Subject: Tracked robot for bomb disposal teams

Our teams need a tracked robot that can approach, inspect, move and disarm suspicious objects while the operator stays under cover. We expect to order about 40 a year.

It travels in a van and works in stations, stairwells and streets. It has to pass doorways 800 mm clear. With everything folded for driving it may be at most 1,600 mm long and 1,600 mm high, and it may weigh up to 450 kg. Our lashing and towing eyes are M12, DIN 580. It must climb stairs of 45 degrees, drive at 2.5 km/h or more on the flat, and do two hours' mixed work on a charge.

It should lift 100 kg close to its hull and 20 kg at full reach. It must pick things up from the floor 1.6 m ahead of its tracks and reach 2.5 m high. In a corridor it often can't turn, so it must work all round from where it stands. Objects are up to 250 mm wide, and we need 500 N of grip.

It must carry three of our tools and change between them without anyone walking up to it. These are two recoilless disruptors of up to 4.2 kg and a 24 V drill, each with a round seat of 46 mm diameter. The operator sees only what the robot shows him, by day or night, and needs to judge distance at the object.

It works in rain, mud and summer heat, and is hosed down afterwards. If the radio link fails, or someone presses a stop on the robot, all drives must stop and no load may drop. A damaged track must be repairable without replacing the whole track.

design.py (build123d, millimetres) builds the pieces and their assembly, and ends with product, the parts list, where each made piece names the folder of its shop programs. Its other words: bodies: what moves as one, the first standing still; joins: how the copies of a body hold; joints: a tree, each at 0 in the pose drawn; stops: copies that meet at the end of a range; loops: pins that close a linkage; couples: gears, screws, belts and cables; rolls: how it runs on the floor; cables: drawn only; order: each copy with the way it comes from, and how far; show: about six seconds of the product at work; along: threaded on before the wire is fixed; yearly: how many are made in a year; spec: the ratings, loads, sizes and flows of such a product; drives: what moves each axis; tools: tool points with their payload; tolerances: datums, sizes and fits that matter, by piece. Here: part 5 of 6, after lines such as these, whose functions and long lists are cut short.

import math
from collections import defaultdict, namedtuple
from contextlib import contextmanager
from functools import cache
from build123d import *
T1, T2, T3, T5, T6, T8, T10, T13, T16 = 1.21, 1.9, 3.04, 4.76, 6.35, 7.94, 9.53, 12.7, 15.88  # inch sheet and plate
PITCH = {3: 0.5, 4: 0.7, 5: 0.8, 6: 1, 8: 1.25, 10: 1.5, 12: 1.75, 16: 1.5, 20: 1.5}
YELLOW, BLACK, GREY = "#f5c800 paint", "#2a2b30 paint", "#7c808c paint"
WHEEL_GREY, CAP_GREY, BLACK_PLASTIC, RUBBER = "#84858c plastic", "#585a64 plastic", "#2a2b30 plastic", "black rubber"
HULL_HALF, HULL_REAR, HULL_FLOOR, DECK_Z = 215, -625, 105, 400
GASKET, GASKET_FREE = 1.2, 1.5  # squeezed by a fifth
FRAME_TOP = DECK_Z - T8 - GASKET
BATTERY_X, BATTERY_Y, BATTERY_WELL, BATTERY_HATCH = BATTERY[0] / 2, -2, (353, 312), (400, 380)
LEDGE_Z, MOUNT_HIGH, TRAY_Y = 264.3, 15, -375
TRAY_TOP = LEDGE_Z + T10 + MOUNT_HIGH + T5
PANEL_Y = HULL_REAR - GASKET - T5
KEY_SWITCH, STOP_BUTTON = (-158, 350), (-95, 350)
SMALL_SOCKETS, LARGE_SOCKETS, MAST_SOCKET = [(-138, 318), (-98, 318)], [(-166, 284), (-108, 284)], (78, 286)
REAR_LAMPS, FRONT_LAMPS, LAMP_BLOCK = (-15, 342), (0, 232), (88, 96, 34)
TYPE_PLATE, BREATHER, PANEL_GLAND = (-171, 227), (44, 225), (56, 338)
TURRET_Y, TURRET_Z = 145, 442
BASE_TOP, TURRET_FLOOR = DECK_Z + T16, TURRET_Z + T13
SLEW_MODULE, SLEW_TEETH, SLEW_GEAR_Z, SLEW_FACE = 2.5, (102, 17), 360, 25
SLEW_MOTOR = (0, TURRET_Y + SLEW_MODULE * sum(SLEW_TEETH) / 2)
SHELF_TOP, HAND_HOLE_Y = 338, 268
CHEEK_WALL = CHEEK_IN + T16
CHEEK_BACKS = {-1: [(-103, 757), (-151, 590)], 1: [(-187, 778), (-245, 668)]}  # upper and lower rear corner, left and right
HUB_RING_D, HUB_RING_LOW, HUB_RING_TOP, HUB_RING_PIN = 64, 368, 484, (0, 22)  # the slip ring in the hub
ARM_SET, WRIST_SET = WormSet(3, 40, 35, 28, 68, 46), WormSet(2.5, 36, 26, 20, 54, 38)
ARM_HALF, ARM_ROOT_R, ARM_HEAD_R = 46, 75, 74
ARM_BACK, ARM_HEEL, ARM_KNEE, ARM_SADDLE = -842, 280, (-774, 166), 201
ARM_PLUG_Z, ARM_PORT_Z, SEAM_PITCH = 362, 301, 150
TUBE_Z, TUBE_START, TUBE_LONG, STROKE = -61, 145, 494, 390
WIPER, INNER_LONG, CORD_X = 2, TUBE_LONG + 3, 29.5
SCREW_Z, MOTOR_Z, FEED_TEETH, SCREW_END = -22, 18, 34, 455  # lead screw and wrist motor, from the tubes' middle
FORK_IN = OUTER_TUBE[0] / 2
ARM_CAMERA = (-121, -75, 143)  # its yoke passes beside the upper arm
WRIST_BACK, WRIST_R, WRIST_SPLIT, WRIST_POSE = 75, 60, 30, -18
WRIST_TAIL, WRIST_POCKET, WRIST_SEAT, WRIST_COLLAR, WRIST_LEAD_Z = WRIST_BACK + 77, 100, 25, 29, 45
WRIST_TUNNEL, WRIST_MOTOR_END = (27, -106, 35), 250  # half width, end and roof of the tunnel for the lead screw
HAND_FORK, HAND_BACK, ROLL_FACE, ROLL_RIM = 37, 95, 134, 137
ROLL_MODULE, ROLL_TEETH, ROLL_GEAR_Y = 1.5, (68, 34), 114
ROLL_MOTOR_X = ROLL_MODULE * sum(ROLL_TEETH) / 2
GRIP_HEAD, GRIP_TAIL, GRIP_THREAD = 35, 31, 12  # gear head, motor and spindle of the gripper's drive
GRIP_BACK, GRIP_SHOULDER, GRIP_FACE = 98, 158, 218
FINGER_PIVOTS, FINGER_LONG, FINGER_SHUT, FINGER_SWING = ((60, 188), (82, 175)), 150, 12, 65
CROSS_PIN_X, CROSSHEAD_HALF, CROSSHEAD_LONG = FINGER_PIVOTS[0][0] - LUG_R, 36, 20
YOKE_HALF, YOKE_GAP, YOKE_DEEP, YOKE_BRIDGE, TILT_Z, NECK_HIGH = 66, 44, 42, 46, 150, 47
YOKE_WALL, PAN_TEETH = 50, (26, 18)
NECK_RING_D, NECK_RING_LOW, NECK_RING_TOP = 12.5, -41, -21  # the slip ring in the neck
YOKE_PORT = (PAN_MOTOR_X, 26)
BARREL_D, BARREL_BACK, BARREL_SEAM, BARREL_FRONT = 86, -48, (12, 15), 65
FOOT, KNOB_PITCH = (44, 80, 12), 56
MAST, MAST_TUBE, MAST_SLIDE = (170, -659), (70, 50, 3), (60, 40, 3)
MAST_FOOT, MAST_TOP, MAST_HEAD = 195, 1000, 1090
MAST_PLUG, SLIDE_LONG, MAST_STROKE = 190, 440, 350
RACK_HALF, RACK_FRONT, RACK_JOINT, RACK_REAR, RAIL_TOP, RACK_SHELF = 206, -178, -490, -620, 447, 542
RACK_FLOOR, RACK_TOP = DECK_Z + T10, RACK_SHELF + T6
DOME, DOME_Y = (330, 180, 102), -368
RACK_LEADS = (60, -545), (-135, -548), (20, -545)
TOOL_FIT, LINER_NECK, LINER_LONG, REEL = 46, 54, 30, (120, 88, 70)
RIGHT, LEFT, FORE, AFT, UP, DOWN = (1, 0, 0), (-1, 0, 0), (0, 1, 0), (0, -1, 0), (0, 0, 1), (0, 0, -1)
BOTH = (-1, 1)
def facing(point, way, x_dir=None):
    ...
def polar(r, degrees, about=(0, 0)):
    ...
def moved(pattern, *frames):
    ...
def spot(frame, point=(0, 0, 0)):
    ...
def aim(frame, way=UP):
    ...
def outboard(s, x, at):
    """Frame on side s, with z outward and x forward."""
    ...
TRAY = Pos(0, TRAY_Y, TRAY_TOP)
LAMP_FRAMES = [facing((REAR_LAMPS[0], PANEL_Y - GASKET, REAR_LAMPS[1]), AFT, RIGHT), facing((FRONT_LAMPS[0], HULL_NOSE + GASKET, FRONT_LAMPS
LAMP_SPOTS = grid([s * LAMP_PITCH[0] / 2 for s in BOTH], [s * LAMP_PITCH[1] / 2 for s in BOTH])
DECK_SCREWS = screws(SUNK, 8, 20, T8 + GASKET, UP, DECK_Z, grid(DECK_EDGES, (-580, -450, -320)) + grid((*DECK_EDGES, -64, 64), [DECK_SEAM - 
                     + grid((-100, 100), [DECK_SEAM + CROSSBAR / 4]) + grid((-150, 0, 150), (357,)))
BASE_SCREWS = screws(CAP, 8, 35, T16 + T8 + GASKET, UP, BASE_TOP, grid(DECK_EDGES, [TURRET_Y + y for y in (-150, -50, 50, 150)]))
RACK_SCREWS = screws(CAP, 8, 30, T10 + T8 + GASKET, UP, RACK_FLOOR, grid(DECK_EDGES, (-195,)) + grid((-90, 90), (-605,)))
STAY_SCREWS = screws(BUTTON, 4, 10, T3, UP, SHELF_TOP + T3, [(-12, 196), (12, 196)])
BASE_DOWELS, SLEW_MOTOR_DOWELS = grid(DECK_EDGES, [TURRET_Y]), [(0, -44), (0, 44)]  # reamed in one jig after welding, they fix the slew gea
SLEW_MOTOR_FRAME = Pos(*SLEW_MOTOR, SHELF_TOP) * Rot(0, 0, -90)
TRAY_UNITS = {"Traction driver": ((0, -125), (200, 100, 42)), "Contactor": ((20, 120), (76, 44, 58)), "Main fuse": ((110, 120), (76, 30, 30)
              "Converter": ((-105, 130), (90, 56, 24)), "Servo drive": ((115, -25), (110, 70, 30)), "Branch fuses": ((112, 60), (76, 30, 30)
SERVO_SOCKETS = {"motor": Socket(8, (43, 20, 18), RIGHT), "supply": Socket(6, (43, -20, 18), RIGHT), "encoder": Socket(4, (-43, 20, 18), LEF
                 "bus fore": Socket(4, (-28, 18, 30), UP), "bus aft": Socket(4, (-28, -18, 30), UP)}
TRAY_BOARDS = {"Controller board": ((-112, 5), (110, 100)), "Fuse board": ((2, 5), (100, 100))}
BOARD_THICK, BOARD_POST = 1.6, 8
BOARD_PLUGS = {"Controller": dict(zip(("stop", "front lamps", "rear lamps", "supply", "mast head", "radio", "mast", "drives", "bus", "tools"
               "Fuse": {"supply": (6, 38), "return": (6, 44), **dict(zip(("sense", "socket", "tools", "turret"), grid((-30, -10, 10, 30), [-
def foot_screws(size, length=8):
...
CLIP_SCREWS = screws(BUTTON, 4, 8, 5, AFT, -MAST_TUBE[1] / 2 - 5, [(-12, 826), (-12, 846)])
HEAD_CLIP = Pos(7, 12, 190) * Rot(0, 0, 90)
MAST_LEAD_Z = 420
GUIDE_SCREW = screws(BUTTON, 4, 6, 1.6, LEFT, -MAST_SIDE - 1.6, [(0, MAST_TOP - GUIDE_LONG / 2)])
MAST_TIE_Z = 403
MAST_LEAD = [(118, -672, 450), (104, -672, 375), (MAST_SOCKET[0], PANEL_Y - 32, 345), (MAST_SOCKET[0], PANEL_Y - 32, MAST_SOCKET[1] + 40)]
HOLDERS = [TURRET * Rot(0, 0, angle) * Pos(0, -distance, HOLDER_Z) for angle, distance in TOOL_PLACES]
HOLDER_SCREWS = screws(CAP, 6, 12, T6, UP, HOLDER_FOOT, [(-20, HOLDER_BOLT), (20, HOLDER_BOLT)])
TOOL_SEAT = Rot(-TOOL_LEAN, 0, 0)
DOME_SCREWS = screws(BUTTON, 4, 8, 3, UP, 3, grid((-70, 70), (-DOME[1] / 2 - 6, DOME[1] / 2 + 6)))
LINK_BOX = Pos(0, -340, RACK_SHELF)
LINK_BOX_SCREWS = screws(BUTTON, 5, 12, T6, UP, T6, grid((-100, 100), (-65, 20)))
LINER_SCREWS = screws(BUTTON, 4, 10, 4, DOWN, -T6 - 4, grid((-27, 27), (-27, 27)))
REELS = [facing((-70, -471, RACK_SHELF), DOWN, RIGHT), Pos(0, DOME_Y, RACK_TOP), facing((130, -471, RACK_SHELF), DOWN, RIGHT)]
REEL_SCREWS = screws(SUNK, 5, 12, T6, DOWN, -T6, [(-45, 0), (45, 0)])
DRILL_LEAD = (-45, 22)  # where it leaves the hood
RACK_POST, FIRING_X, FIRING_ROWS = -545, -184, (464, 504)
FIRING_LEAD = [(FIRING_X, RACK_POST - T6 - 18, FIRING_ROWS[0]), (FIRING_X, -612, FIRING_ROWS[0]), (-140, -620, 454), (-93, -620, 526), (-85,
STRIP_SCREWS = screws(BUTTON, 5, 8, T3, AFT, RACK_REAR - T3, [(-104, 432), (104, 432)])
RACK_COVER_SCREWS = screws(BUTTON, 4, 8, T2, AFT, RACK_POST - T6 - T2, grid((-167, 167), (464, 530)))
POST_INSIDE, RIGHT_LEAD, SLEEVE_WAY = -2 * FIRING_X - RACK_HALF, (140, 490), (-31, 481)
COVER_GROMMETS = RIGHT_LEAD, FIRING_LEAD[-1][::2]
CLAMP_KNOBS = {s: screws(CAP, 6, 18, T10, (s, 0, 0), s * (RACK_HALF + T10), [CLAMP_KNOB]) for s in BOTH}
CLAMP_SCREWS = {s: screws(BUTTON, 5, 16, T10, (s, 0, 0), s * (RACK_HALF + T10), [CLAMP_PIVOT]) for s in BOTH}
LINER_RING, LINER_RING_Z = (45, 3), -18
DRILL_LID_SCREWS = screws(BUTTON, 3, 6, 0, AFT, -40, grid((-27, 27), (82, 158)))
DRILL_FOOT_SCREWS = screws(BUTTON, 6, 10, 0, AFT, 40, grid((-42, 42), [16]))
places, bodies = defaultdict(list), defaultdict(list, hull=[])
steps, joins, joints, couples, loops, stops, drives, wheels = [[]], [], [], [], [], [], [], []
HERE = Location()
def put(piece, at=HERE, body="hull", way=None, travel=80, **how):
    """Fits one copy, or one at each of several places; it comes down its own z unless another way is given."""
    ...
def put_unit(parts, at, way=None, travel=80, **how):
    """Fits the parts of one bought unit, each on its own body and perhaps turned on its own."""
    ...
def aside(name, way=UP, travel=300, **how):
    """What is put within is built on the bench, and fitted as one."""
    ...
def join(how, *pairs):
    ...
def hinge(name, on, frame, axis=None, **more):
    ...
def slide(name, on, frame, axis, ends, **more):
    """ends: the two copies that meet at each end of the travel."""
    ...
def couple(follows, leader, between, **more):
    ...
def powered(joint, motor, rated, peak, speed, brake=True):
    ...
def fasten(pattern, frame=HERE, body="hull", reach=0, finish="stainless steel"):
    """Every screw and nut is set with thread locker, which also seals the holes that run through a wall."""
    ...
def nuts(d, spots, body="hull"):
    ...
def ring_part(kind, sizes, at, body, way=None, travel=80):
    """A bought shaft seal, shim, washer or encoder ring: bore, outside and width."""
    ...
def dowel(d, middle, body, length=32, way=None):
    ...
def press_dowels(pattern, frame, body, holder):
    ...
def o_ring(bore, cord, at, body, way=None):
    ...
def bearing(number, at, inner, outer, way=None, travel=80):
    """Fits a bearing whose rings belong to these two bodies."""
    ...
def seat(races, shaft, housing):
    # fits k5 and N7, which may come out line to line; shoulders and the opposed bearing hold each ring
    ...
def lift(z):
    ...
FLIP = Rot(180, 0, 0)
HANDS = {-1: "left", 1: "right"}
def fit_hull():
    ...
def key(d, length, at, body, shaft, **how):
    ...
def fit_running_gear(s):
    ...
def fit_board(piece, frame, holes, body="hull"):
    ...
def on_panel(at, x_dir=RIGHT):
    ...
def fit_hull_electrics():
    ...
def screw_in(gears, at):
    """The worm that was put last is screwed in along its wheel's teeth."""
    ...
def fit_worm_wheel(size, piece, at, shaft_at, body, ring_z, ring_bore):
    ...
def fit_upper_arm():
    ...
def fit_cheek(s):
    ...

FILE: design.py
def fit_turret():
    motor_at = SLEW_MOTOR_FRAME
    join("press", *((dowel(6, motor_at * Pos(*at), "hull", 16), "Motor shelf-1") for at in SLEW_MOTOR_DOWELS))
    join("press", *((dowel(8, Pos(*at, FRAME_TOP + 4), "hull"), "Top frame-1") for at in BASE_DOWELS))
    slew_motor = put_unit([("Slew motor", "hull"), ("Slew motor output", "slew pinion")], motor_at, travel=280)
    fasten(SLEW_MOTOR_SCREWS, motor_at)
    pinion = put("Slew pinion", motor_at * lift(SLEW_GEAR_Z - 1 - SHELF_TOP), "slew pinion")
    join("glue", (pinion, slew_motor[1]))
    put("Encoder head", SLEW_HEAD)
    fasten(HEAD_SCREWS, SLEW_HEAD)
    put("Slip ring stay")
    fasten(STAY_SCREWS)
    put("Deck gasket")
    ring_part("Shim", (9, 18, GASKET), [at * lift(-BASE_SCREWS.grip) for at in BASE_SCREWS.places], "hull", travel=20)
    put("Front deck")
    put("Rear deck")
    fasten(DECK_SCREWS)
    put("Cable gland", [Pos(*at, DECK_Z) for at in RACK_LEADS])
    hinge("turret", "hull", TURRET * lift(TURRET_Z), range=[-205, 205])
    hinge("shoulder", "turret", UPPER_ARM, LEFT, range=[-13, 216])
    with aside("turret", UP, 200):
        fit_upper_arm()
        motors = [fit_cheek(s) for s in BOTH]
        floor = put("Turret floor", TURRET, "turret", DOWN)
        # flange sealant keeps the rain out, and the screws bear the load
        join("glue", *((f"{hand.title()} cheek {part}-1", floor) for hand in HANDS.values() for part in ("plate", "rim")))
        fasten(CHEEK_FEET, TURRET, "turret")
        fasten(WALL_FEET, TURRET, "turret")
        join("press", *((dowel(8, TURRET * Pos(*at, TURRET_Z), "turret", 20, DOWN), floor) for at in INNER_RING_DOWELS))
        put_unit([("Slewing ring outer", "hull"), ("Slewing ring inner", "turret")], TURRET, DOWN)
        fasten(INNER_RING_SCREWS, TURRET, "turret")
        base = put("Turret base", TURRET, way=DOWN)
        join("press", *((dowel(8, TURRET * Pos(*at, BASE_TOP), "hull", 20, DOWN), base) for at in OUTER_RING_DOWELS))
        fasten(OUTER_RING_SCREWS, TURRET)
        o_ring(*BASE_SEAL, TURRET * lift(DECK_Z + 0.4 * BASE_SEAL[1]), "hull", DOWN)
        put("Turret hub", TURRET, "turret", DOWN)
        wheel = put("Slew gear", TURRET, "turret", DOWN)
        fasten(SLEW_GEAR_SCREWS, TURRET, "turret")
        join("glue", (ring_part("Encoder ring", (124, 130, 6), TURRET * lift(SLEW_GEAR_Z - 12), "turret", DOWN), wheel))
    fasten(BASE_SCREWS)
    for s in BOTH:
        fasten(LIFTING_PLUGS[s], TURRET, "turret", finish=BLACK)
    put_unit([("Turret slip ring rotor", "turret"), ("Turret slip ring stator", "hull")], TURRET, path=[[0, 0, 125], [0, -300, 0]])
    fasten(HUB_RING_SCREWS, TURRET, "turret")
    put("Cable duct", TURRET, "turret", path=[[0, 0, 35], [0, -330, 0]])
    fasten(DUCT_SCREWS, TURRET, "turret")
    put("Servo drive", [TURRET * at for at in TURRET_SERVOS], "turret", travel=100)
    fasten(foot_screws(TRAY_UNITS["Servo drive"][1], 12), [TURRET * at for at in TURRET_SERVOS], "turret")
    put("Turret fuses", TURRET * TURRET_FUSES, "turret", travel=100)
    fasten(foot_screws(TURRET_FUSES_SIZE, 12), TURRET * TURRET_FUSES, "turret")
    put("Left cheek cover", TURRET, "turret", LEFT)
    with aside("radio", RIGHT, 60):
        put("Right cheek cover", TURRET, "turret")
        put("Radio box", TURRET * RADIO, "turret")
        fasten(RADIO_SCREWS, TURRET * RADIO, "turret")
    for s in BOTH:
        fasten(COVER_SCREWS[s], TURRET, "turret")
    join("press", (put("Grommet", TURRET * facing((ANTENNA_LEAD[0], CHEEK_BACKS[-1][1][0], ANTENNA_LEAD[1]), AFT), "turret", travel=20), "Left cheek rim-1"))
    put("Antenna bracket", TURRET, "turret", AFT)
    fasten(ANTENNA_SCREWS, TURRET, "turret")
    put("Antenna", TURRET * Pos(*ANTENNA), "turret")
    nuts(12, [TURRET * Pos(*ANTENNA) * lift(-T3) * FLIP], "turret")
    put("Antenna plug", TURRET * Pos(*ANTENNA), "turret", DOWN, 20)
    join("glue", (put("Number plate", TURRET, "turret", AFT, 20), "Left cheek rim-1"))
    put("Conduit elbow", TURRET * CONDUIT_PORT, "turret", path=[[-30, 0, 0], [0, -260, 0], [-400, 0, 0]])
    put("Eye bolt", TURRET * EYE_BOLT, "turret")
    hinge("slew pinion", "hull", motor_at)
    couple("slew pinion", "turret", (pinion, wheel), ratio=-SLEW_TEETH[0] / SLEW_TEETH[1])
    powered("turret", slew_motor, 400, 600, 15)
    powered("shoulder", motors[0], 1000, 1600, 8)


def fit_pad(kind, at, body, **how):
    put(kind + " shim", at, body, **how)
    return put(kind + " pad", at, body, **how)


def fit_forearm():
    tubes = FOREARM * TUBE
    motor_at, screw_at = tubes * FEED_MOTOR, tubes * FEED_SCREW * Rot(0, 0, 180 / FEED_TEETH)
    for s in BOTH:
        ring_part("Spacer ring", (40, 48, 4), FOREARM * outboard(s, ARM_HALF, (0, 0)), "elbow")
    join("press", (put("Left forearm plate", FOREARM, "elbow", LEFT), "Elbow shaft-1"))
    with aside("telescope", RIGHT, 150):
        outer = put("Outer tube", tubes, "elbow")
        front = [fit_pad(kind, tubes * at, "elbow", path=[[5 * c for c in aim(at)], [0, 80, 0]]) for kind, spots in (("Slide", FRONT_PADS), ("Load", FRONT_LOAD_PADS)) for at in spots]
        with aside("inner tube", AFT, 520):
            inner = put("Inner tube", tubes, "telescope")
            with aside("feed drive", AFT, 480):
                block = put("Thrust block", tubes, "elbow")
                races = [bearing("7001", screw_at * lift(16), "lead screw", "elbow")]
                screw, nut = put_unit([("Lead screw", "lead screw", tubes.inverse() * screw_at), ("Lead nut", "telescope")], tubes, FORE)  # a tube through the empty seat backs the inner ring
                races.append(bearing("7001", screw_at * lift(4), "lead screw", "elbow", AFT))
                put("Screw guard", tubes, "elbow")
                for s in BOTH:
                    fasten(GUARD_SCREWS[s], tubes, "elbow")
                motor = put_unit([("Feed motor", "elbow"), ("Feed motor output", "feed pinion")], motor_at, FORE)
                fasten(FEED_MOTOR_SCREWS, motor_at, "elbow")
                ring_part("Spacer ring", (12, 18, 1), screw_at * lift(3), "lead screw", AFT)
                key(12, 7, screw_at * lift(-0.8), "lead screw", screw)
                wheel = put("Feed gear", screw_at * lift(-5), "lead screw", AFT)
                put("Small lock nut", screw_at * lift(-9), "lead screw", AFT)
                pinion = put("Feed pinion", motor_at * lift(7), "feed pinion")
                put("Gear cover", tubes, "elbow", AFT)
                fasten(GEAR_COVER_SCREWS, tubes, "elbow")
            fasten(NUT_SCREWS, tubes, "telescope")
            rear = [fit_pad(kind, tubes * at, "telescope", travel=10) for kind, spots in (("Slide", REAR_PADS), ("Load", REAR_LOAD_PADS)) for at in spots]
    join("press", (put("Right forearm plate", FOREARM, "elbow", RIGHT), "Elbow shaft-1"))
    join("glue", (put("Wiper", tubes, "elbow", FORE, 20), outer))
    for s in BOTH:
        fasten(FORK_SCREWS[s], FOREARM, "elbow")
        fasten(THRUST_SCREWS[s], FOREARM, "elbow")
    put("Forearm drive", FOREARM * HUMP_DRIVE, "elbow", travel=130)
    fasten(foot_screws(HUMP_DRIVE_SIZE), FOREARM * HUMP_DRIVE, "elbow")
    put("Forearm hood", FOREARM, "elbow", travel=130)
    fasten(HOOD_SCREWS, FOREARM, "elbow")
    for parts, pattern in ((["Forearm brace"], BRACE_SCREWS), (["Tool mount block", "Tool mount bridge"], MOUNT_SCREWS), (["Camera bracket"], SHOE_SCREWS)):
        for piece in parts:
            put(piece, FOREARM, "elbow", LEFT)
        fasten(pattern, FOREARM, "elbow")
    put("Angled plug", FOREARM * FOREARM_INLET, "elbow")
    put("Cable gland", FOREARM * CAMERA_OUTLET, "elbow")
    put("Thumb screw", moved(MOUNT_KNOBS, FOREARM).places, "elbow", travel=30)
    seat(races, screw, block)
    join("glue", (pinion, motor[1]))
    join("press", *((pad, outer) for pad in front), *((pad, inner) for pad in rear))
    slide("telescope", "elbow", tubes, FORE, {0: (inner, block), STROKE: (rear[0], front[0])})
    hinge("lead screw", "elbow", screw_at)
    hinge("feed pinion", "elbow", motor_at, FORE)
    couple("lead screw", "telescope", (screw, nut), ratio=-360 / 4, unit=True)
    couple("feed pinion", "lead screw", (pinion, wheel), ratio=-1)
    powered("telescope", motor, 1500, 2500, 20, brake=False)  # its screw locks itself


def fit_wrist():
    worm_at, wheel_at = WRIST * WRIST_DRIVE.worm, WRIST * WRIST_DRIVE.wheel
    shaft_at = HAND * outboard(1, 0, (0, 0))
    with aside("wrist gear", FORE, 220):
        housing = put("Wrist housing", WRIST, "telescope")
        put("Encoder head", WRIST * WRIST_HEAD, "telescope")
        fasten(HEAD_SCREWS, WRIST * WRIST_HEAD, "telescope")
        left = bearing("16006", wheel_at * lift(-WRIST_SEAT - 9), "wrist", "telescope")
        shaft = put("Wrist shaft", shaft_at, "wrist", travel=100)
        wheel = fit_worm_wheel("Wrist", "Wrist slip hub", wheel_at, shaft_at, "wrist", -18, 64)
        worm = put("Wrist worm", worm_at, "wrist worm", travel=200)
        screw_in(WRIST_SET, worm_at)
        races = [bearing("30202", worm_at * lift(z), "wrist worm", "telescope", aim(worm_at, way), 140) for z, way in ((-WRIST_CUP, DOWN), (WRIST_COLLAR, UP))]
        key(14, 20, worm_at * lift(57), "wrist worm", worm, path=[[5 * c for c in aim(worm_at, RIGHT)], [0, -120, 0]])
        motor = put_unit([("Wrist motor", "telescope"), ("Wrist motor output", "wrist worm")], worm_at, travel=120)
        fasten(WRIST_MOTOR_SCREWS, worm_at, "telescope")
        put("Worm plug", worm_at * lift(-WRIST_CUP) * FLIP, "telescope", travel=30)
        with aside("wrist cover", RIGHT, 40):
            cover = put("Wrist cover", WRIST, "telescope")
            right = bearing("16006", wheel_at * lift(WRIST_SEAT), "wrist", "telescope", LEFT)
        fasten(WRIST_COVER_SCREWS, WRIST, "telescope")
    for s, turn in zip(BOTH, (Rot(0, 180, 0), HERE)):
        fasten(SPIGOT_SCREWS[s], FOREARM * TUBE, "telescope")
        ring_part("Spacer ring", (30, 36, 3), WRIST * outboard(s, HAND_FORK - 3, (0, 0)), "wrist")
        join("press", (put("Hand fork", HAND * turn, "wrist", (s, 0, 0)), shaft))
        join("press", *((plug, "Outer tube-1") for plug in put("Blanking plug", [FOREARM * TUBE * outboard(s, FORK_IN, at) for at in SPIGOT_SPOTS], "elbow", travel=20)))
    seat(races, worm, housing)
    seat([left], shaft, housing)
    seat([right], shaft, cover)
    hinge("wrist", "telescope", WRIST, LEFT, range=[-95 + WRIST_POSE, 120 + WRIST_POSE])
    hinge("wrist worm", "telescope", worm_at)
    couple("wrist worm", "wrist", (worm, wheel), ratio=WRIST_SET.teeth)
    powered("wrist", motor, 300, 400, 15)


def fit_gripper():
    axis, ahead, back, above = HAND * ROLL_AXIS, aim(HAND, FORE), aim(HAND, AFT), aim(HAND)
    pinion_turn = Rot(0, 0, 180 / ROLL_TEETH[1])
    plate = put("Hand plate", HAND, "wrist", ahead)
    fasten(HAND_SCREWS, HAND, "wrist")
    press_dowels(ROLL_DOWELS, HAND, "wrist", plate)
    put("Hand drive", HAND * HAND_DRIVE, "wrist")
    fasten(foot_screws(HAND_DRIVE_SIZE, 12), HAND * HAND_DRIVE, "wrist")
    roll_motor = put_unit([("Roll motor", "wrist"), ("Roll motor output", "roll pinion", pinion_turn)], HAND * ROLL_MOTOR, back, 40)
    fasten(ROLL_MOTOR_SCREWS, HAND * ROLL_MOTOR, "wrist")
    pinion = put("Roll pinion", HAND * ROLL_MOTOR * pinion_turn * lift(ROLL_GEAR_Y - HAND_BACK), "roll pinion")
    stator, _ = put_unit([("Slip ring stator", "wrist"), ("Slip ring rotor", "wrist roll")], axis)
    hinge("wrist roll", "wrist", axis * lift(ROLL_FACE))
    with aside("roll gear", ahead, 80):
        housing = put("Roll housing", HAND, "wrist")
        put_unit([("Roll bearing outer", "wrist"), ("Roll bearing inner", "wrist roll")], axis)
        fasten(RACE_SCREWS, axis, "wrist")
        camera = put("Driving camera", HAND * facing((HAND_CAMERA[0], ROLL_RIM, HAND_CAMERA[1]), FORE), "wrist")
        with aside("palm", ahead, 80):
            palm = put("Palm", HAND, "wrist roll", ahead)
            crosshead = put("Crosshead", HAND * Pos(0, CROSSHEAD_Y, 0), "gripper", above)
            grip_motor = put_unit([("Grip motor", "wrist roll"), ("Grip spindle", "grip spindle")], HAND * GRIP_MOTOR, back, 140)
            fasten(GRIP_MOTOR_SCREWS, HAND * GRIP_MOTOR, "wrist roll")
        wheel = put("Roll gear", axis, "wrist roll", back)
        fasten(PALM_SCREWS, axis, "wrist roll")
    fasten(ROLL_CASE_SCREWS, HAND, "wrist")
    slide("gripper", "wrist roll", HAND * Pos(0, CROSSHEAD_Y, 0), ahead, {0: ("Jaw pad-1", "Jaw pad-2"), math.floor(100 * GRIP_STROKE) / 100: (crosshead, palm)})
    for s, turn in zip(BOTH, (Rot(0, 180, 0), HERE)):
        finger, (lever_body, link_body, rod_body, jaw_body) = HAND * turn, (f"{HANDS[s]} {part}" for part in ("lever", "link", "finger rod", "jaw"))
        lever_at, link_at = (finger * Pos(*pivot) * Rot(0, 0, FINGER_SHUT) for pivot in FINGER_PIVOTS)
        rod_at, pin_at = finger * Pos(*LUGS[0]) * Rot(0, 0, ROD_LEANS[0]), finger * Pos(CROSS_PIN_X, CROSSHEAD_Y)
        with aside(lever_body, (s, 0, 0), 80):
            lever = put("Finger lever", lever_at, lever_body)
            put("Finger rod", rod_at, rod_body, (-s, 0, 0), 30)
            join("press", (dowel(8, rod_at, lever_body, 16), lever))
        put("Finger link", link_at, link_body, (s, 0, 0))
        for body, at in ((lever_body, lever_at), (link_body, link_at)):
            join("press", (dowel(8, at, "wrist roll"), palm))
            hinge(body, "wrist roll", at, aim(finger, DOWN), range=[0, FINGER_SWING])
        join("press", (dowel(8, pin_at, "gripper"), crosshead))
        jaw = put("Jaw", finger, jaw_body, ahead)
        join("press", *((dowel(8, finger * Pos(*knuckle), jaw_body), jaw) for knuckle in KNUCKLES))
        join("glue", (put("Jaw pad", finger, jaw_body, ahead), jaw))
        hinge(jaw_body, lever_body, finger * Pos(*KNUCKLES[0]), range=[0, FINGER_SWING])
        hinge(rod_body, lever_body, rod_at, range=[0, math.ceil(FINGER_SWING + ROD_LEANS[1] - ROD_LEANS[0])])
        loops.append({"between": [jaw_body, link_body], "at": spot(finger, (*KNUCKLES[1], 0)), "axis": above})
        loops.append({"between": [rod_body, "gripper"], "at": spot(pin_at), "axis": above})
    join("glue", (pinion, roll_motor[1]))
    join("press", (camera, housing))
    join("glue", (stator, plate))
    hinge("roll pinion", "wrist", HAND * ROLL_MOTOR)
    hinge("grip spindle", "wrist roll", HAND * GRIP_MOTOR)
    couple("roll pinion", "wrist roll", (pinion, wheel), ratio=-ROLL_TEETH[0] / ROLL_TEETH[1])
    couple("grip spindle", "gripper", (grip_motor[1], crosshead), ratio=-360 / PITCH[GRIP_THREAD])
    powered("wrist roll", roll_motor, 50, 75, 45)
    powered("gripper", grip_motor, 6800, 8000, 2.2, brake=False)  # at the crosshead, whose screw locks itself: 640 N or more between the jaws, which open at 20 mm/s


def fit_camera(name, head, shoe, carrier, pan, tilt, lamps=False):
    """A camera head on its shoe, turned and tilted by so many degrees."""
    panning, tilting, driving = name + " pan", name + " tilt", name + " pinion"
    yoke_at = head * Rot(0, 0, pan)
    barrel_at = yoke_at * lift(TILT_Z) * Rot(tilt, 0, 0) * facing((0, 0, 0), FORE, LEFT)
    pinion_turn = Rot(0, 0, 180 / PAN_TEETH[1])
    sole = head * lift(-NECK_HIGH - FOOT[2])
    join("glue", (put("Head socket", sole, carrier, travel=40), shoe))
    with aside(name, UP, 60):
        neck = put("Camera neck", head, carrier)
        join("glue", (put_unit([("Neck slip ring stator", carrier), ("Neck slip ring rotor", panning)], head, DOWN, 40)[0], neck))
        join("glue", (put("Camera foot", head, carrier, DOWN), put("Head plug", sole, carrier, DOWN)))
        fasten(NECK_SCREWS, head, carrier)
        races = [bearing("6802", head * lift(-17), carrier, panning)]
        base = put("Yoke base", yoke_at, panning)
        races.append(bearing("6802", head * lift(-1), carrier, panning))
        wheel = put("Pan gear", yoke_at, carrier)
        with aside(name + " yoke", UP, 60):
            yoke = put("Yoke", yoke_at, panning)
            pan_motor = put_unit([("Head motor", panning), ("Head motor output", driving, pinion_turn)], yoke_at * PAN_MOTOR)
            fasten(PAN_MOTOR_SCREWS, yoke_at * PAN_MOTOR, panning)
            pinion = put("Pan pinion", yoke_at * PAN_MOTOR * pinion_turn * lift(8), driving)
        fasten(YOKE_SCREWS, yoke_at, panning)
        put("Port screw", yoke_at * facing((YOKE_PORT[0], -YOKE_DEEP / 2, YOKE_PORT[1]), AFT), panning, travel=20)
        with aside(name + " barrel", UP, 120):
            barrel = put("Mast camera barrel" if lamps else "Camera barrel", barrel_at, tilting)
            join("glue", (put("Camera window", barrel_at, tilting), barrel))
            with aside(name + " module", aim(barrel_at, DOWN), 120):
                put("Camera cap", barrel_at, tilting)
                put("Zoom camera", barrel_at, tilting)
                fasten(MODULE_SCREWS, barrel_at, tilting)
            fasten(BARREL_SCREWS, barrel_at, tilting)
            if lamps:
                put("Twin lamp", barrel_at, tilting, aim(barrel_at, FORE))
                fasten(TWIN_LAMP_SCREWS, barrel_at, tilting)
        for k, turn in enumerate((HERE, HALF_TURN)):
            at = yoke_at * turn * TILT_MOTOR
            with aside(f"{name} trunnion {k + 1}", aim(at, DOWN), 80):  # one flat punch bears on the trunnion and on both rings of its bearing
                trunnion = put("Trunnion", at, tilting)
                race = bearing("6801", at, tilting, panning, travel=30)
            seat([race], trunnion, yoke)
            join("press", (trunnion, barrel))
        join("press", (put("Cable bush", at, tilting, aim(at, DOWN)), trunnion))
        tilt_motor = put_unit([("Head motor", panning), ("Head motor output", tilting)], yoke_at * TILT_MOTOR, aim(yoke_at, RIGHT))
        fasten(HEAD_MOTOR_SCREWS, yoke_at * TILT_MOTOR, panning)
        fit_board("Head board", yoke_at * HEAD_BOARD, HEAD_BOARD_HOLES, panning)
        for turn in (HERE, HALF_TURN):
            put("Leg cover", yoke_at * turn, panning, aim(yoke_at * turn, RIGHT))
            fasten(LEG_SCREWS, yoke_at * turn, panning)
    put("Thumb screw", moved(KNOB_SCREWS, head).places, carrier, travel=30)
    seat(races, neck, base)
    join("press", (wheel, neck))  # with retaining compound
    join("glue", (pinion, pan_motor[1]))
    hinge(panning, carrier, head, range=[-180 - pan, 180 - pan])
    hinge(tilting, panning, barrel_at, aim(yoke_at, RIGHT), range=[-90 - tilt, 36 - tilt])
    hinge(driving, panning, yoke_at * PAN_MOTOR, UP)
    couple(driving, panning, (pinion, wheel), ratio=PAN_TEETH[0] / PAN_TEETH[1])
    powered(panning, pan_motor, 2, 3, 45, brake=False)  # the worms of both motors lock themselves
    powered(tilting, tilt_motor, 2, 3, 30, brake=False)
    return yoke_at, barrel_at


def fit_mast():
    with aside("mast", AFT, 100):
        tube = put("Mast tube", MAST_FRAME)
        join("press", (put("Grommet", MAST_FRAME * facing((-MAST_SIDE, 0, MAST_LEAD_Z), LEFT)), tube))
        with aside("mast slide", UP, 650):
            put("Mast head", MAST_FRAME, "mast")
            actuator = put_unit([("Mast actuator", "hull"), ("Mast actuator rod", "mast")], MAST_FRAME, DOWN)
            inner = put("Mast slide", MAST_FRAME, "mast", DOWN, 650)
            for s in BOTH:
                fasten(SLIDE_SCREWS[s], MAST_FRAME, "mast")
            upper = put("Mast guide", MAST_FRAME * lift(MAST_TOP - GUIDE_LONG), way=DOWN, travel=650)
            lower = put("Mast guide", MAST_FRAME * lift(MAST_TOP - 2 * GUIDE_LONG - MAST_STROKE), "mast", DOWN, 300)
        put("Mast foot", MAST_FRAME, way=DOWN, travel=220)
        fasten(LIFT_SCREW, MAST_FRAME)
        ring_part("Washer", (4.3, 12, GUIDE_SCREW.grip), MAST_FRAME * GUIDE_SCREW.places[0] * lift(-GUIDE_SCREW.grip), "hull", travel=20)
        fasten(GUIDE_SCREW, MAST_FRAME)
    fasten(MAST_SCREWS, MAST_FRAME)
    put("Angled plug", on_panel(MAST_SOCKET, UP))
    join("tie", (put("Cable tie", MAST_FRAME * lift(MAST_TIE_Z), in_place="tied"), tube))
    put("Angled plug", MAST_FRAME * facing((0, -28, MAST_PLUG_Z), AFT, DOWN), "mast")
    for clip in (MAST_FRAME, MAST_FRAME * HEAD_CLIP):
        body = "hull" if clip is MAST_FRAME else "mast"
        put("Cable clip", clip, body, aim(clip, AFT))
        fasten(CLIP_SCREWS, clip, body)
    join("glue", (upper, tube), (lower, inner))
    slide("mast", "hull", MAST_FRAME * lift(MAST_TOP), UP, {0: actuator, MAST_STROKE: (lower, upper)})
    powered("mast", actuator, 300, 450, 20, brake=False)


def fit_magazine():
    with aside("magazine", path=[[0, 0, 20], [0, -500, 0]]):
        base = put("Rack base")
        rail = put("Rack rail")
        sides = put("Rack side", [Pos(s * (RACK_HALF - T6 / 2), 0, 0) for s in BOTH])
        shelf = put("Rack shelf", travel=150)
        join("weld", (rail, base), *((plate, other) for plate in sides for other in (base, shelf)), (put("Socket plate", way=AFT), sides[0]), (put("Rack post", way=AFT), sides[1]))
        put("Firing socket", [facing((FIRING_X, RACK_POST - T6, z), AFT) for z in FIRING_ROWS])
        put("Rail strip", way=AFT)
        fasten(STRIP_SCREWS)
        for at in REELS:
            put("Lead reel", at, way=FORE, travel=360)
            fasten(REEL_SCREWS, at)
        put("Tool controller", LINK_BOX, way=FORE, travel=360)
        fasten(LINK_BOX_SCREWS, LINK_BOX)
        cover = put("Rack cover", way=AFT)
        join("press", *((grommet, cover) for grommet in put("Grommet", [facing((x, RACK_POST - T6 - T2, z), AFT) for x, z in COVER_GROMMETS], travel=10)))
        fasten(RACK_COVER_SCREWS)
        put("Magazine hood", Pos(0, DOME_Y, RACK_TOP))
        fasten(DOME_SCREWS, Pos(0, DOME_Y, RACK_TOP))
        brakes = []
        for k, at in enumerate(HOLDERS):
            with aside(f"tool holder {k + 1}", UP, 100):
                put("Tool holder", at)
                liner = put("Holder liner", at * TOOL_SEAT, way=aim(at * TOOL_SEAT, DOWN), travel=30)
                fasten(LINER_SCREWS, at * TOOL_SEAT)
                brakes.append(o_ring(*LINER_RING, at * TOOL_SEAT * lift(LINER_RING_Z), "hull", aim(at * TOOL_SEAT, DOWN)))
                join("press", (brakes[-1], liner))
        fasten(HOLDER_SCREWS, HOLDERS)
    fasten(RACK_SCREWS)
    for s in BOTH:
        put("Line clamp", Pos(s * (RACK_HALF + T10 / 2), 0, 0), way=(s, 0, 0))
        fasten(CLAMP_SCREWS[s])
        put("Thumb screw", CLAMP_KNOBS[s].places, travel=30)
    for brake, holder, piece in zip(brakes, HOLDERS, ("Long disruptor", "Drill body", "Short disruptor")):
        at = holder * TOOL_SEAT
        if piece == "Drill body":
            with aside("drill", path=[[130 * c for c in aim(at)], [0, -400, 100]]):
                glands = [("Drill gland", "hull", facing((-41, 12, z), LEFT, FORE)) for z in (100, 124)]
                tool, *_ = put_unit([(piece, "hull"), ("Drill chuck", "hull"), ("Drill knob", "hull"), *glands], at)
                fasten(DRILL_LID_SCREWS, at)
                fasten(DRILL_FOOT_SCREWS, at)
        else:
            tool = put(piece, at, path=[[230 * c for c in aim(at)], [0, -400, 100]])
        join("press", (tool, brake))

def fit_markers():
    for start, end in ((Vector(p) for p in run) for run in (MAST_LEAD[:2], FIRING_LEAD[2:4])):
        put("Cable marker", facing((start + end) / 2, end - start) * lift(-25), in_place="threaded")


ELBOW_AXIS = FOREARM * outboard(1, 0, (0, 0))
fit_hull()
for hand in BOTH:
    fit_running_gear(hand)
fit_hull_electrics()
fit_turret()
fit_forearm()
fit_wrist()
fit_gripper()
fit_magazine()
fit_mast()
fit_markers()
HEADS = {"arm camera": fit_camera("arm camera", FOREARM * ARM_HEAD, "Camera bracket-1", "elbow", pan=-18, tilt=-45),
         "mast camera": fit_camera("mast camera", MAST_FRAME * MAST_CAMERA, "Mast head-1", "mast", pan=0, tilt=-12, lamps=True)}

# ---------------------------------------------------------------- cables


def cable(d, *legs, finish=RUBBER, bend=3.3):
    """A cable through corners that are rounded to so many diameters; each leg is a body, its frame and corners (x, y, z, and perhaps a radius) in that frame."""
    corners = [(body, Vector(spot(frame, point[:3]))) for body, frame, *points in legs for point in points]
    radii = [point[3] if len(point) > 3 else bend * d for _, _, *points in legs for point in points]
    ways = [(b - a).normalized() for (_, a), (_, b) in zip(corners, corners[1:])]
    through = [(*corners[0], ways[0])]
    for (body, corner), radius, come, go in zip(corners[1:], radii[1:], ways, ways[1:]):
        reach = radius * math.tan(math.radians(come.get_angle(go)) / 2)
        through += [(body, corner - come * reach, come), (body, corner + go * reach, go)][:1 + (reach > 0.5)]
    through.append((*corners[-1], ways[-1]))
    return {"d": d, "finish": finish, "through": [[body, [round(c, 2) for c in at], [round(c, 4) for c in way]] for body, at, way in through]}


def in_hull(*points):
    return "hull", HERE, *points


def in_turret(*points):
    return "turret", TURRET, *points


def in_arm(*points):
    return "shoulder", UPPER_ARM, *points


def in_forearm(*points):
    return "elbow", FOREARM, *points


def from_board(board, plug, z):
    """Rises from a plug on one of the tray's boards."""
    (x, y), (u, v) = TRAY_BOARDS[board + " board"][0], BOARD_PLUGS[board][plug]
    return in_hull((x + u, TRAY_Y + y + v, TRAY_TOP + BOARD_POST + BOARD_THICK), (x + u, TRAY_Y + y + v, z))


def to_board(board, plug, z):
    return in_hull(*from_board(board, plug, z)[:1:-1])


def to_panel(at, depth=12):
    return in_hull((at[0], PANEL_Y + depth + 24, at[1]), (at[0], PANEL_Y + depth, at[1]))


def out_of(body, frame, socket, straight=0):
    """Leaves a unit's socket, and runs so far straight on."""
    return body, frame, socket.at, *[tuple(Vector(socket.at) + Vector(socket.way) * straight)] * (straight > 0)


def into(*socket):
    body, frame, *points = out_of(*socket)
    return body, frame, *points[::-1]


def up_to_hub(lead):
    """Runs forward under the slew gear, and rises into the stator of the turret's slip ring."""
    x, y = HUB_RING_LEADS[lead]
    return in_hull((x, 10, 339), (x, TURRET_Y + y, 339), (x, TURRET_Y + y, HUB_RING_LOW))


def from_hub(lead, z):
    return in_turret((*HUB_RING_LEADS[lead], HUB_RING_TOP), (*HUB_RING_LEADS[lead], z))


def to_conduit(x, y, z):
    """Turns at this x toward the pins of the conduit's coupling, so far off their middle."""
    port = CONDUIT_PORT.position
    return in_turret(*((along, port.Y + y, port.Z + z) for along in (x, port.X + 12)))


def spiral_cord(start):
    """Six coils between feed motor and wrist motor, from this angle on; the telescope draws them out."""
    coils = [(x, 172 + 2.5 * k + 12 * (k == 36), z) for k in range(37) for x, z in [polar(23, start + 60 * k, (0, CORD_Z))]]
    return ("elbow", FOREARM * TUBE, *coils[:18]), ("telescope", FOREARM * TUBE, *coils[18:])


def head_cables(name):
    yoke, barrel = (name + " pan", HEADS[name][0]), (name + " tilt", HEADS[name][1])
    return [cable(2.5, (*yoke, (-58, -8, 72), (-54, -8, 62), (-54, -8, 34), (11.7, -8, 34))),
            cable(2.2, (*yoke, (-58, -11.5, 72), (-54, -11.5, 62), (-54, -12.5, 21.5), (43, -12.5, 21.5), (59.6, -6, 21.5), (59.6, -6, 115))),
            cable(3.5, (*yoke, (-59.6, 6, 114), (-63.5, 6, 119), (-63, 0, TILT_Z), (-45, 0, TILT_Z)), (*barrel, (21, 0, 0)))]


def into_head(name):
    return name + " pan", HEADS[name][0], (0, 0, NECK_RING_TOP + 3), (0, 0, 30.5), (-54.5, 8, 30.5), (-54.5, 8, 64), (-58, 8, 69)


RED, GREY_SLEEVE = "#b02020 rubber", "#a9b0c4 plastic"
CORD_Z, SHOE_SOCKET = MOTOR_Z - 0.8, FOOT[2] + 11
PLUG_ROOM = 45  # over a bus socket, for a straight plug of 30 and the lead's bend
CHARGE_MINUS, CHARGE_PLUS = ((LARGE_SOCKETS[0][0], LARGE_SOCKETS[0][1] + 4 * s) for s in BOTH)
SLEW_SERVO, ARM_FUSES = ("hull", TRAY * Pos(*TRAY_UNITS["Servo drive"][0])), ("turret", TURRET * TURRET_FUSES)
LEFT_SERVO, ELBOW_SERVO, RIGHT_SERVO = (("turret", TURRET * at) for at in TURRET_SERVOS)
FEED_SERVO, WRIST_SERVO, HAND_SERVO = ("elbow", FOREARM * HUMP_DRIVE), ("telescope", WRIST * WRIST_DRIVE.worm), ("wrist", HAND * HAND_DRIVE)
LEFT_MOTOR, RIGHT_MOTOR = (("turret", TURRET * SHOULDER_DRIVES[s].worm, ARM_MOTOR_SOCKET, 32) for s in BOTH)
MAST_LOOP = [("mast", HERE, (217, -681, 860, 66)), in_hull((222, -700, 485, 66), (84, -700, 485, 66), (88, -699, 700, 66), (136, -699, 790, 66), (136, -699, 832))]
LEFT_TOOL, DRILL_TOOL, RIGHT_TOOL = (("hull", at * TOOL_SEAT) for at in HOLDERS)

# Rails
#   24 V battery, 250 A, 35 mm2: two batteries in series; the main fuse block feeds the contactor (250 A), the key switch (10 A) and the charging socket (25 A), whose return goes to the minus post
#   24 V drives, 250 A, 35 mm2: behind the contactor; feeds the traction driver (212 A at peak torque) and the branch fuses
#   24 V arm, 80 A, 16 mm2: from the branch fuses through the hub's slip ring to the turret's fuses; 30 A each to three servo drives (16 A) and to the forearm (28 A), 76 A in all
#   24 V wrist and hand, 25 A, 2.5 mm2: from the forearm drive's fused outlet by the thick spiral cord, 22 A in all
#   24 V tool socket, 10 A, 1 mm2: from the tool controller's third output through the hub's slip ring and the arm conduit
#   24 V fuse board, 30 A, 6 mm2: from the branch fuses; its own fuses are turret 20 A, tools 15 A, panel socket 10 A and the controller's sense line 2 A
#   12 V, 8 A: converter, behind the key switch; feeds controller, radio, cameras, camera heads and lamps, which stay on when the drives are cut, and through watchdog switch and stop button the mast
#   3.3 V, 0.1 A: regulators on the controller board and on each head board; each servo drive feeds its own encoders
# Bus and video
#   CAN runs from the controller to traction driver and slew drive, tool controller, mast head and radio, and from the radio to the three drives in the cheek
#   the arm's signal line (12 V, CAN, two videos) runs from the radio through the conduit to the forearm drive, on to the arm camera, and by the thin spiral cord to wrist and hand
# Drivers and inputs
#   track motors, brakes, encoders: traction driver, 2 x 120 A, by the track cables
#   slew motor, brake, encoder and multi-turn ring encoder: servo drive on the tray, 30 A, by the slew cables
#   shoulder motors, brakes, encoders and ring encoders: rear and front servo drive in the right cheek, by the shoulder cables
#   elbow motor, brake, encoder and ring encoder: middle servo drive in the right cheek, by the arm conduit
#   feed motor and encoder: forearm drive, 10 A, by the feed lead; wrist motor, brake and encoders: its built-in drive
#   roll and grip motors, brake, encoders: hand drive, 2 x 5 A, by the roll lead and the slip ring
#   firing sockets, reels and the tool socket at the elbow: switched outputs of the tool controller
#   mast actuator and driving lamps: bridge and switch on the controller board; pan and tilt motors, angle sensors, twin lamp: head boards
#   stop button and the controller's watchdog switch lie in series, ahead of the contactor's coil and the mast's bridge: either cuts the drives, and the brakes close
#   the controller sends its all-clear on the bus only while that line is live; after 0.2 s without it each head board cuts its motors
#   the key switch cuts the converter, and with it the coil, the radio and all else
cables = [
    # batteries, main fuse, contactor, traction driver and track cables
    cable(10, in_hull((-47.5, -122, 339), (47.5, -122, 339))),
    cable(10, in_hull((112, -131, 338), (112, -185, 338), (110, -220, 312), (110, -240, 312)), finish=RED),
    cable(10, in_hull((84, -255, 312), (46, -255, 312)), finish=RED),
    cable(10, in_hull((38, -277, 340), (38, -295, 340), (62, -330, 336), (62, -425, 326), (62, -450, 326)), finish=RED),
    cable(10, in_hull((-112, -131, 338), (-112, -185, 338), (-53, -280, 334), (-53, -425, 326), (-53, -450, 326))),
    *(cable(12, in_hull((s * 30, -550, 315), (s * 30, -592, 315), (s * 30, -592, 200), (s * 30, -340, 188), (s * 80, -340, 188))) for s in BOTH),
    # branch fuses, fuse board, key switch, converter and controller
    cable(8, in_hull((28, -277, 316), (28, -312, 316), (86, -312, 316)), finish=RED),
    cable(6, from_board("Fuse", "supply", 352), in_hull((100, -315, 352), (100, -315, 323.6)), finish=RED),
    cable(6, from_board("Fuse", "return", 330), in_hull((-20, -335, 356), (-20, -470, 356), (-20, -470, 335.6))),
    cable(5, in_hull((100, -255, 323.6), (100, -255, 368), (KEY_SWITCH[0] + 4, -520, 368)), to_panel((KEY_SWITCH[0] + 4, KEY_SWITCH[1]), 34), finish=RED),
    cable(5, in_hull((-90, -245, 317.6), (-90, -245, 360), (KEY_SWITCH[0] - 4, -520, 360)), to_panel((KEY_SWITCH[0] - 4, KEY_SWITCH[1]), 34), finish=RED),
    cable(5, in_hull((-112, -122, 344), (-112, -122, 364), (-120, -235, 364), (-120, -235, 317.6))),
    cable(5, from_board("Controller", "supply", 340), in_hull((-125, -262, 340), (-125, -262, 317.6))),
    cable(5, from_board("Controller", "drives", 346), to_board("Fuse", "sense", 346)),
    cable(4, from_board("Controller", "bus", 326), in_hull((-75, -435, 326), (-75, -450, 326))),
    cable(4, out_of(*SLEW_SERVO, SERVO_SOCKETS["bus aft"], PLUG_ROOM), in_hull((80, -470, TRAY_TOP + 30 + PLUG_ROOM), (80, -470, 335.6))),
    # the batteries' gas hose, which leads outside
    cable(6, in_hull((6 - BATTERY_X, -142, 339), (BATTERY_X - 6, -142, 339)), finish=GREY_SLEEVE),
    cable(6, in_hull((BATTERY_X, -148, 339), (BATTERY_X, -190, 339), (165, -290, 360), (165, -585, 360), (110, -585, BREATHER[1]), (BREATHER[0], -585, BREATHER[1]), (BREATHER[0], HULL_REAR + 12, BREATHER[1])), finish=GREY_SLEEVE),
    # lanyards of the caps on the large sockets and the breather
    *(cable(2, in_hull((x + 16 * s, PANEL_Y - 15, z), (x + 28 * s, PANEL_Y - 15, z), (x + 28 * s, PANEL_Y - 10, z + 28), (x + 28 * s, PANEL_Y, z + 28))) for s, (x, z) in zip(BOTH, LARGE_SOCKETS)),
    cable(2, in_hull((BREATHER[0], HULL_REAR - 7, BREATHER[1] + 16), (BREATHER[0], PANEL_Y - 8, 290), (BREATHER[0], PANEL_Y, 290))),
    # stop circuit and panel
    cable(4, from_board("Controller", "stop", 350), to_panel((STOP_BUTTON[0] - 4, STOP_BUTTON[1]), 34)),
    cable(4, in_hull((20, -260, 351.6), (20, -260, 374), (-91, -520, 374)), to_panel((STOP_BUTTON[0] + 4, STOP_BUTTON[1]), 34)),
    *(cable(4, in_hull((x, -550, 318), (x, -566, 318)), to_panel(at)) for x, at in zip((-84, -74), SMALL_SOCKETS)),
    cable(6, in_hull((125, -255, 323.6), (125, -255, 384), (-170, -560, 384), (-170, -580, 330)), to_panel(CHARGE_PLUS), finish=RED),
    cable(6, in_hull((-121.5, -122, 336), (-178, -122, 336), (-178, -560, 336)), to_panel(CHARGE_MINUS)),
    cable(6, from_board("Fuse", "socket", 364), in_hull((-118, -565, 364)), to_panel(LARGE_SOCKETS[1])),
    cable(6, from_board("Controller", "mast head", 364), in_hull((78, -570, 348)), to_panel(MAST_SOCKET)),
    # driving cameras and lamps
    cable(5, from_board("Controller", "rear lamps", 346), in_hull((REAR_LAMPS[0], -570, REAR_LAMPS[1])), ("hull", LAMP_FRAMES[0], (0, 0, 14))),
    cable(5, from_board("Controller", "front lamps", 348), in_hull((-165, -200, 348), (-150, HAND_HOLE_Y, 348), (-150, HAND_HOLE_Y, 232), (0, 390, 232)), ("hull", LAMP_FRAMES[1], (0, 0, 14))),
    *(cable(1.5, ("hull", frame, (u / 10, v / 10, 14), (u / 10, v / 10, 4), (u, v / 10, 4), (u, v, 4), (u, v, 14))) for frame in LAMP_FRAMES for u, v in LAMP_SPOTS),
    # slew cables
    cable(6, from_board("Fuse", "turret", 353), in_hull((186, -420, 353)), into(*SLEW_SERVO, SERVO_SOCKETS["supply"], 28)),
    cable(8, out_of(*SLEW_SERVO, SERVO_SOCKETS["motor"], 32), in_hull((190, -310, 312), (160, -220, 346), (150, SLEW_MOTOR[1], 346)), into("hull", SLEW_MOTOR_FRAME, SLEW_SOCKET, 123)),
    cable(4, out_of(*SLEW_SERVO, SERVO_SOCKETS["encoder"], 16), in_hull((56, -380, 343), (142, -280, 343), (138, 217, 343), (12, 217, 343))),
    # to the slip ring in the turret's hub: plus and minus of the arm; 12 V, CAN and video for the radio; the tool controller's output for the arm
    cable(8, in_hull((125, -315, 323.6), (125, -315, 372), (9, -100, 372)), up_to_hub("plus"), finish=RED),
    cable(8, in_hull((-112, -113, 339), (-112, -70, 339)), up_to_hub("minus")),
    cable(8, from_board("Controller", "radio", 354), in_hull((-2, -100, 358)), up_to_hub("radio")),
    cable(5, in_hull((RACK_LEADS[2][0], -415, 456), (*RACK_LEADS[2], 456), (*RACK_LEADS[2], 362), (28, -260, 362), (17, -100, 362)), up_to_hub("tool")),
    # from the slip ring to plugs in the right cheek
    cable(8, from_hub("plus", 522), into(*ARM_FUSES, FUSE_INLETS[0], 125), finish=RED),
    cable(8, from_hub("minus", 538), into(*ARM_FUSES, FUSE_INLETS[1], 135)),
    cable(8, from_hub("radio", 511), in_turret((105, -15, 511), (150, -98, 555), (150, -90, 647), (180, -90, 647))),
    cable(5, from_hub("tool", 510), in_turret((80, -21, 513)), to_conduit(119, -1, -7)),
    # supply and bus of the three drives in the cheek
    *(cable(6, out_of(*ARM_FUSES, outlet, 34), (*servo, (80, -20, 64)), into(*servo, SERVO_SOCKETS["supply"], 27)) for servo, outlet in zip((LEFT_SERVO, ELBOW_SERVO, RIGHT_SERVO), FUSE_OUTLETS)),
    cable(4, in_turret((180, -82, 656), (150, -82, 656), (150, 0, 660), (CHEEK_WALL + 30 + PLUG_ROOM, 30, 660)), into(*RIGHT_SERVO, SERVO_SOCKETS["bus fore"], PLUG_ROOM)),
    *(cable(4, out_of(*servo, SERVO_SOCKETS["bus fore"], PLUG_ROOM), into(*following, SERVO_SOCKETS["bus aft"], PLUG_ROOM)) for servo, following in ((LEFT_SERVO, ELBOW_SERVO), (ELBOW_SERVO, RIGHT_SERVO))),
    # shoulder cables
    cable(8, out_of(*RIGHT_SERVO, SERVO_SOCKETS["motor"], 30), in_turret((131, 5, 540), (131, 5, 468)), into(*RIGHT_MOTOR)),
    cable(8, out_of(*LEFT_SERVO, SERVO_SOCKETS["motor"], 40), in_turret((160, -95, 500), (160, -30, 500), (-131, -30, 500), (-131, 20, 468)), into(*LEFT_MOTOR)),
    cable(4, out_of(*RIGHT_SERVO, SERVO_SOCKETS["encoder"], 57), in_turret((104, 140, 776)), ("turret", TURRET * SHOULDER_DRIVES[1].head, (-2, 70, 8), (0, 12, 8))),
    cable(4, out_of(*LEFT_SERVO, SERVO_SOCKETS["encoder"], 22), in_turret((136, -108, 725), (136, -108, 615), (134, -60, 600), (125, 10, 542), (-104, 22, 542), (-98, 60, 590), (-98, 125, 610), (-100, 168, 660), (-104, 203, 760)),
          ("turret", TURRET * SHOULDER_DRIVES[-1].head, (0, -12, 8))),
    # antenna lead
    cable(5, in_turret((180, -90, 664), (160, -90, 664), (170, 0, 640), (166, -22, 548), (-150, -22, 544), (-150, -120, 530), (-150, ANTENNA[1], 530), (*ANTENNA[:2], 568), (*ANTENNA[:2], 580))),
    # arm conduit, with a rolling loop for the shoulder's swing: the elbow's motor and encoder cables, the forearm's supply, the arm's signal line and the tool socket's lead
    cable(4, out_of(*ELBOW_SERVO, SERVO_SOCKETS["encoder"], 22), in_turret((132, -22, 725), (132, -22, 650)), to_conduit(127, -2, 7)),
    cable(8, out_of(*ELBOW_SERVO, SERVO_SOCKETS["motor"], 36), in_turret((160, -15, 541)), to_conduit(117, -4, 0)),
    cable(6, out_of(*ARM_FUSES, FUSE_OUTLETS[3], 28), in_turret((148, -49, 557)), to_conduit(133, 5, -2)),
    cable(6, in_turret((180, -98, 656), (156, -98, 656)), to_conduit(130, 4, 5)),
    cable(20, ("turret", TURRET * CONDUIT_PORT, (30, 0, 17)), in_turret((63, -100, 590), (-63, -300, 510), (-63, -290, 755), (-63, -30, 822)), ("shoulder", UPPER_ARM * ARM_INLET, (75, 0, 17), (30, 0, 17))),
    # inside the upper arm, and round the elbow
    cable(8, in_arm((-34, -88, 16), (-4, -88, 16)), into("shoulder", UPPER_ARM * ELBOW_DRIVE.worm, ARM_MOTOR_SOCKET, 45)),
    cable(8, in_arm((-34, -88, 24), (5, -88, 24), (5, -500, 160), (34, -500, 160))),
    cable(4, in_arm((-34, -82, 22), (-18, -82, 22), (-18, -130, 70), (-32, -430, 180), (-34, -590, 185), (-34, -675, 232), (-34, -680, 365), (-33, -740, 388)), ("shoulder", UPPER_ARM * ELBOW_DRIVE.head, (0, -12, 8))),
    cable(4, in_arm((-34, -93.5, 22), (-24, -95, 22, 12), (-10, -104, 38, 12), (20, -104, 38), (34, -560, 125), (34, -690, 262), (34, -745, 282), (34, -790, 312), (20, -812, 335), (0, -812, ARM_PLUG_Z), (0, ARM_BACK + 12, ARM_PLUG_Z))),
    cable(12, ("shoulder", UPPER_ARM * ARM_OUTLET, (40, 0, 32), (170, 0, 32)), in_arm((82, -800, 300)), in_forearm((91.5, -50, HARNESS_PORT[1])), ("elbow", FOREARM * FOREARM_INLET, (40, 0, 32)), bend=5),
    # forearm drive, feed lead and the two spiral cords
    cable(8, in_forearm((47.5, HARNESS_PORT[0], HARNESS_PORT[1] + 3)), into(*FEED_SERVO, HUMP_SOCKETS["inlet"], 31), bend=3.1),
    cable(5, out_of(*FEED_SERVO, HUMP_SOCKETS["feed"], 21), ("elbow", FOREARM * TUBE, (2.7 - CORD_X, -4, 60), (2.7 - CORD_X, -4, MOTOR_Z), (2.7 - CORD_X, 158, MOTOR_Z)),
          into("elbow", FOREARM * TUBE * FEED_MOTOR, FEED_SOCKET, 23)),
    *(cable(d, out_of(*FEED_SERVO, HUMP_SOCKETS[line], 21), ("elbow", FOREARM * TUBE, (x, -4, 63), (x, -4, CORD_Z), (x, 168, CORD_Z - x / 2.5)), *spiral_cord(start), into(*WRIST_SERVO, WRIST_SOCKETS[line], 22), bend=3)
      for line, d, x, start in (("supply", 6.5, CORD_X, 60), ("bus", 5, -CORD_X - 2.7, 240))),
    # wrist and hand
    cable(2.5, ("telescope", WRIST, (-12, -200, 42), (-34.4, -175, WRIST_LEAD_HOLE[1]), (-34.4, *WRIST_LEAD_HOLE), (-18, *WRIST_LEAD_HOLE)), ("telescope", WRIST * WRIST_HEAD, (0, -12, 8)), bend=3.1),
    cable(6, out_of(*WRIST_SERVO, WRIST_SOCKETS["hand"], 26), ("telescope", WRIST, (-32.6, -WRIST_MOTOR_END - 26, WRIST_LEAD_Z), (-32.6, -62, WRIST_LEAD_Z), (-62, -40, WRIST_LEAD_Z)), into(*HAND_SERVO, HAND_SOCKETS["inlet"], 50), bend=3.1),
    cable(4, out_of(*HAND_SERVO, HAND_SOCKETS["camera"], 27), ("wrist", HAND, (-40, 88, HAND_CAMERA[1]), (HAND_CAMERA[0], 88, HAND_CAMERA[1]), (HAND_CAMERA[0], ROLL_RIM - 20, HAND_CAMERA[1]))),
    cable(4, out_of(*HAND_SERVO, HAND_SOCKETS["roll"], 23), ("wrist", HAND, (-45, 88, -43), (ROLL_MOTOR_X, 88, -43), (ROLL_MOTOR_X, -75, -32)), into("wrist", HAND * ROLL_MOTOR, ROLL_SOCKET, 20)),
    cable(4, out_of(*HAND_SERVO, HAND_SOCKETS["grip"], 18), ("wrist", HAND, (-42, 88.5, SLIP_RING_LEAD[1]), (0, 88.5, SLIP_RING_LEAD[1]), (0, HAND_BACK + T10, SLIP_RING_LEAD[1]))),
    cable(2.5, ("wrist roll", HAND * ROLL_AXIS * lift(GRIP_BACK - 1.5), (*GRIP_PLUG, 0), (GRIP_PLUG[0], 0, 0), (SLIP_RING_BORE / 2, 0, 0))),
    # camera heads, which plug into their shoes
    cable(5, out_of(*FEED_SERVO, HUMP_SOCKETS["camera"], 18), in_forearm((-94, *HARNESS_PORT), (*ARM_CAMERA[:2], 84), (*ARM_CAMERA[:2], ARM_CAMERA[2] - SHOE_SOCKET))),
    cable(5, ("mast", MAST_FRAME, (0, -17, MAST_PLUG_Z), (0, 0, MAST_PLUG_Z), (0, 0, MAST_HEAD - SHOE_SOCKET))),
    *(cable(5, (body, HEADS[name][0], (0, 0, -NECK_HIGH - 1), (0, 0, NECK_RING_LOW))) for name, body in zip(HEADS, ("elbow", "mast"))),
    *(cable(5, into_head(name)) for name in HEADS),
    *head_cables("arm camera"), *head_cables("mast camera"),
    cable(3, ("mast camera tilt", HEADS["mast camera"][1], (0, 20, 40), (0, BARREL_D / 2, 40))),
    # mast: the camera's cable hangs in a sleeve, with a loop for the stroke
    cable(20, ("mast", HERE, (217, -681, 1040)), *MAST_LOOP),
    cable(6, ("mast", MAST_FRAME, (0, -60, MAST_PLUG_Z - 40), (0, -60, 965), (47, -22, 900)), *MAST_LOOP,
          in_hull((136, -699, 880), (108, -660, 880), *MAST_LEAD)),
    cable(5, from_board("Controller", "mast", 378), in_hull((PANEL_GLAND[0], -530, 376), (PANEL_GLAND[0], -572, PANEL_GLAND[1]), (PANEL_GLAND[0], -672, PANEL_GLAND[1]), (90, MAST[1], MAST_LEAD_Z), (MAST[0] - 15, MAST[1], MAST_LEAD_Z))),
    # magazine: supply and bus of the tool controller, and its outputs to the firing sockets and the reels
    cable(6, from_board("Fuse", "tools", 356), in_hull((*RACK_LEADS[0], 356), (*RACK_LEADS[0], 456), (RACK_LEADS[0][0], -415, 456))),
    cable(6, from_board("Controller", "tools", 380), in_hull((-108, -480, 376), (*RACK_LEADS[1], 366), (*RACK_LEADS[1], 456), (RACK_LEADS[1][0], -415, 456))),
    *(cable(5, in_hull((FIRING_X, -415, z), (FIRING_X, RACK_POST - T6 + 12, z))) for z in FIRING_ROWS),
    cable(5, in_hull(*FIRING_LEAD)),
    cable(6, in_hull((130, -415, 500), (130, -427, 500))),
    cable(6, in_hull((0, DOME_Y, RACK_SHELF), (0, DOME_Y, RACK_TOP))),
    # each tool's lead pays out from its reel, the left one through a stiff guide sleeve
    *(cable(d, (*LEFT_TOOL, (57, 0, 26)), in_hull((-95, -625, 590, 68), (10, -620, 475, 68), (-54, -515, 485)), finish=finish) for d, finish in ((22, GREY_SLEEVE), (5, RUBBER))),
    cable(7, (*DRILL_TOOL, (-41, 0, 150), (-115, 0, 150), (-115, 0, 60)), ("hull", REELS[1], (DRILL_LEAD[0], -130, DRILL_LEAD[1]), (DRILL_LEAD[0], -REEL[1] / 2, DRILL_LEAD[1])), bend=5),
    cable(5, (*RIGHT_TOOL, (0, 0, -136), (0, 0, -200), (-55, 0, -200), (-55, 0, -120)), in_hull((200, -615, 492), *((RIGHT_LEAD[0], y, RIGHT_LEAD[1]) for y in (-570, -515))), finish="#e6e6e0 plastic", bend=5),
]


def close_dowels(frame, patterns, beyond, zone):
    """The drawing's call on pairs of dowel holes, so far beyond their joint face: that face and the first hole are the datums."""
    holes = [spot(frame * at, (0, 0, -pattern.grip - beyond)) for pattern in patterns for at in pattern.places]
    face = spot(frame * patterns[0].places[0], (0, patterns[0].d, -patterns[0].grip))
    return {"general": "ISO 2768-mK", "datums": [face, holes[0]], "features": [{"at": hole, "position": zone} for hole in holes]}


# Both round dowels of each pair bear the elbow worm's thrust, so neither hole can be a slot: the plates' are reamed through jig-bored bushes
tolerances = {"Elbow worm carrier": close_dowels(HERE, [ELBOW_FOOTINGS[s].dowels for s in BOTH], 3, 0.03),
              **{f"{HANDS[s].title()} arm plate": close_dowels(ELBOW_DRIVE.worm, [ELBOW_FOOTINGS[s].dowels], -3, 0.05) for s in BOTH},
              "together": [[f"{HANDS[s].title()} arm plate", f"Arm {name} rim"] for s in BOTH for name in ARM_RIMS]}

if __name__ == "__main__":
    assembly = Compound(children=[
        *[at * make_belly() for at in places["Belly"]],  # Belly
        *[at * make_hull_side() for at in places["Hull side"]],  # Hull side
        *[at * make_lashing_block() for at in places["Lashing block"]],  # Lashing block
        *[at * make_bulkhead() for at in places["Bulkhead"]],  # Bulkhead
        *[at * make_motor_shelf() for at in places["Motor shelf"]],  # Motor shelf
        *[at * make_tray_ledge() for at in places["Tray ledge"]],  # Tray ledge
        *[at * make_top_frame() for at in places["Top frame"]],  # Top frame
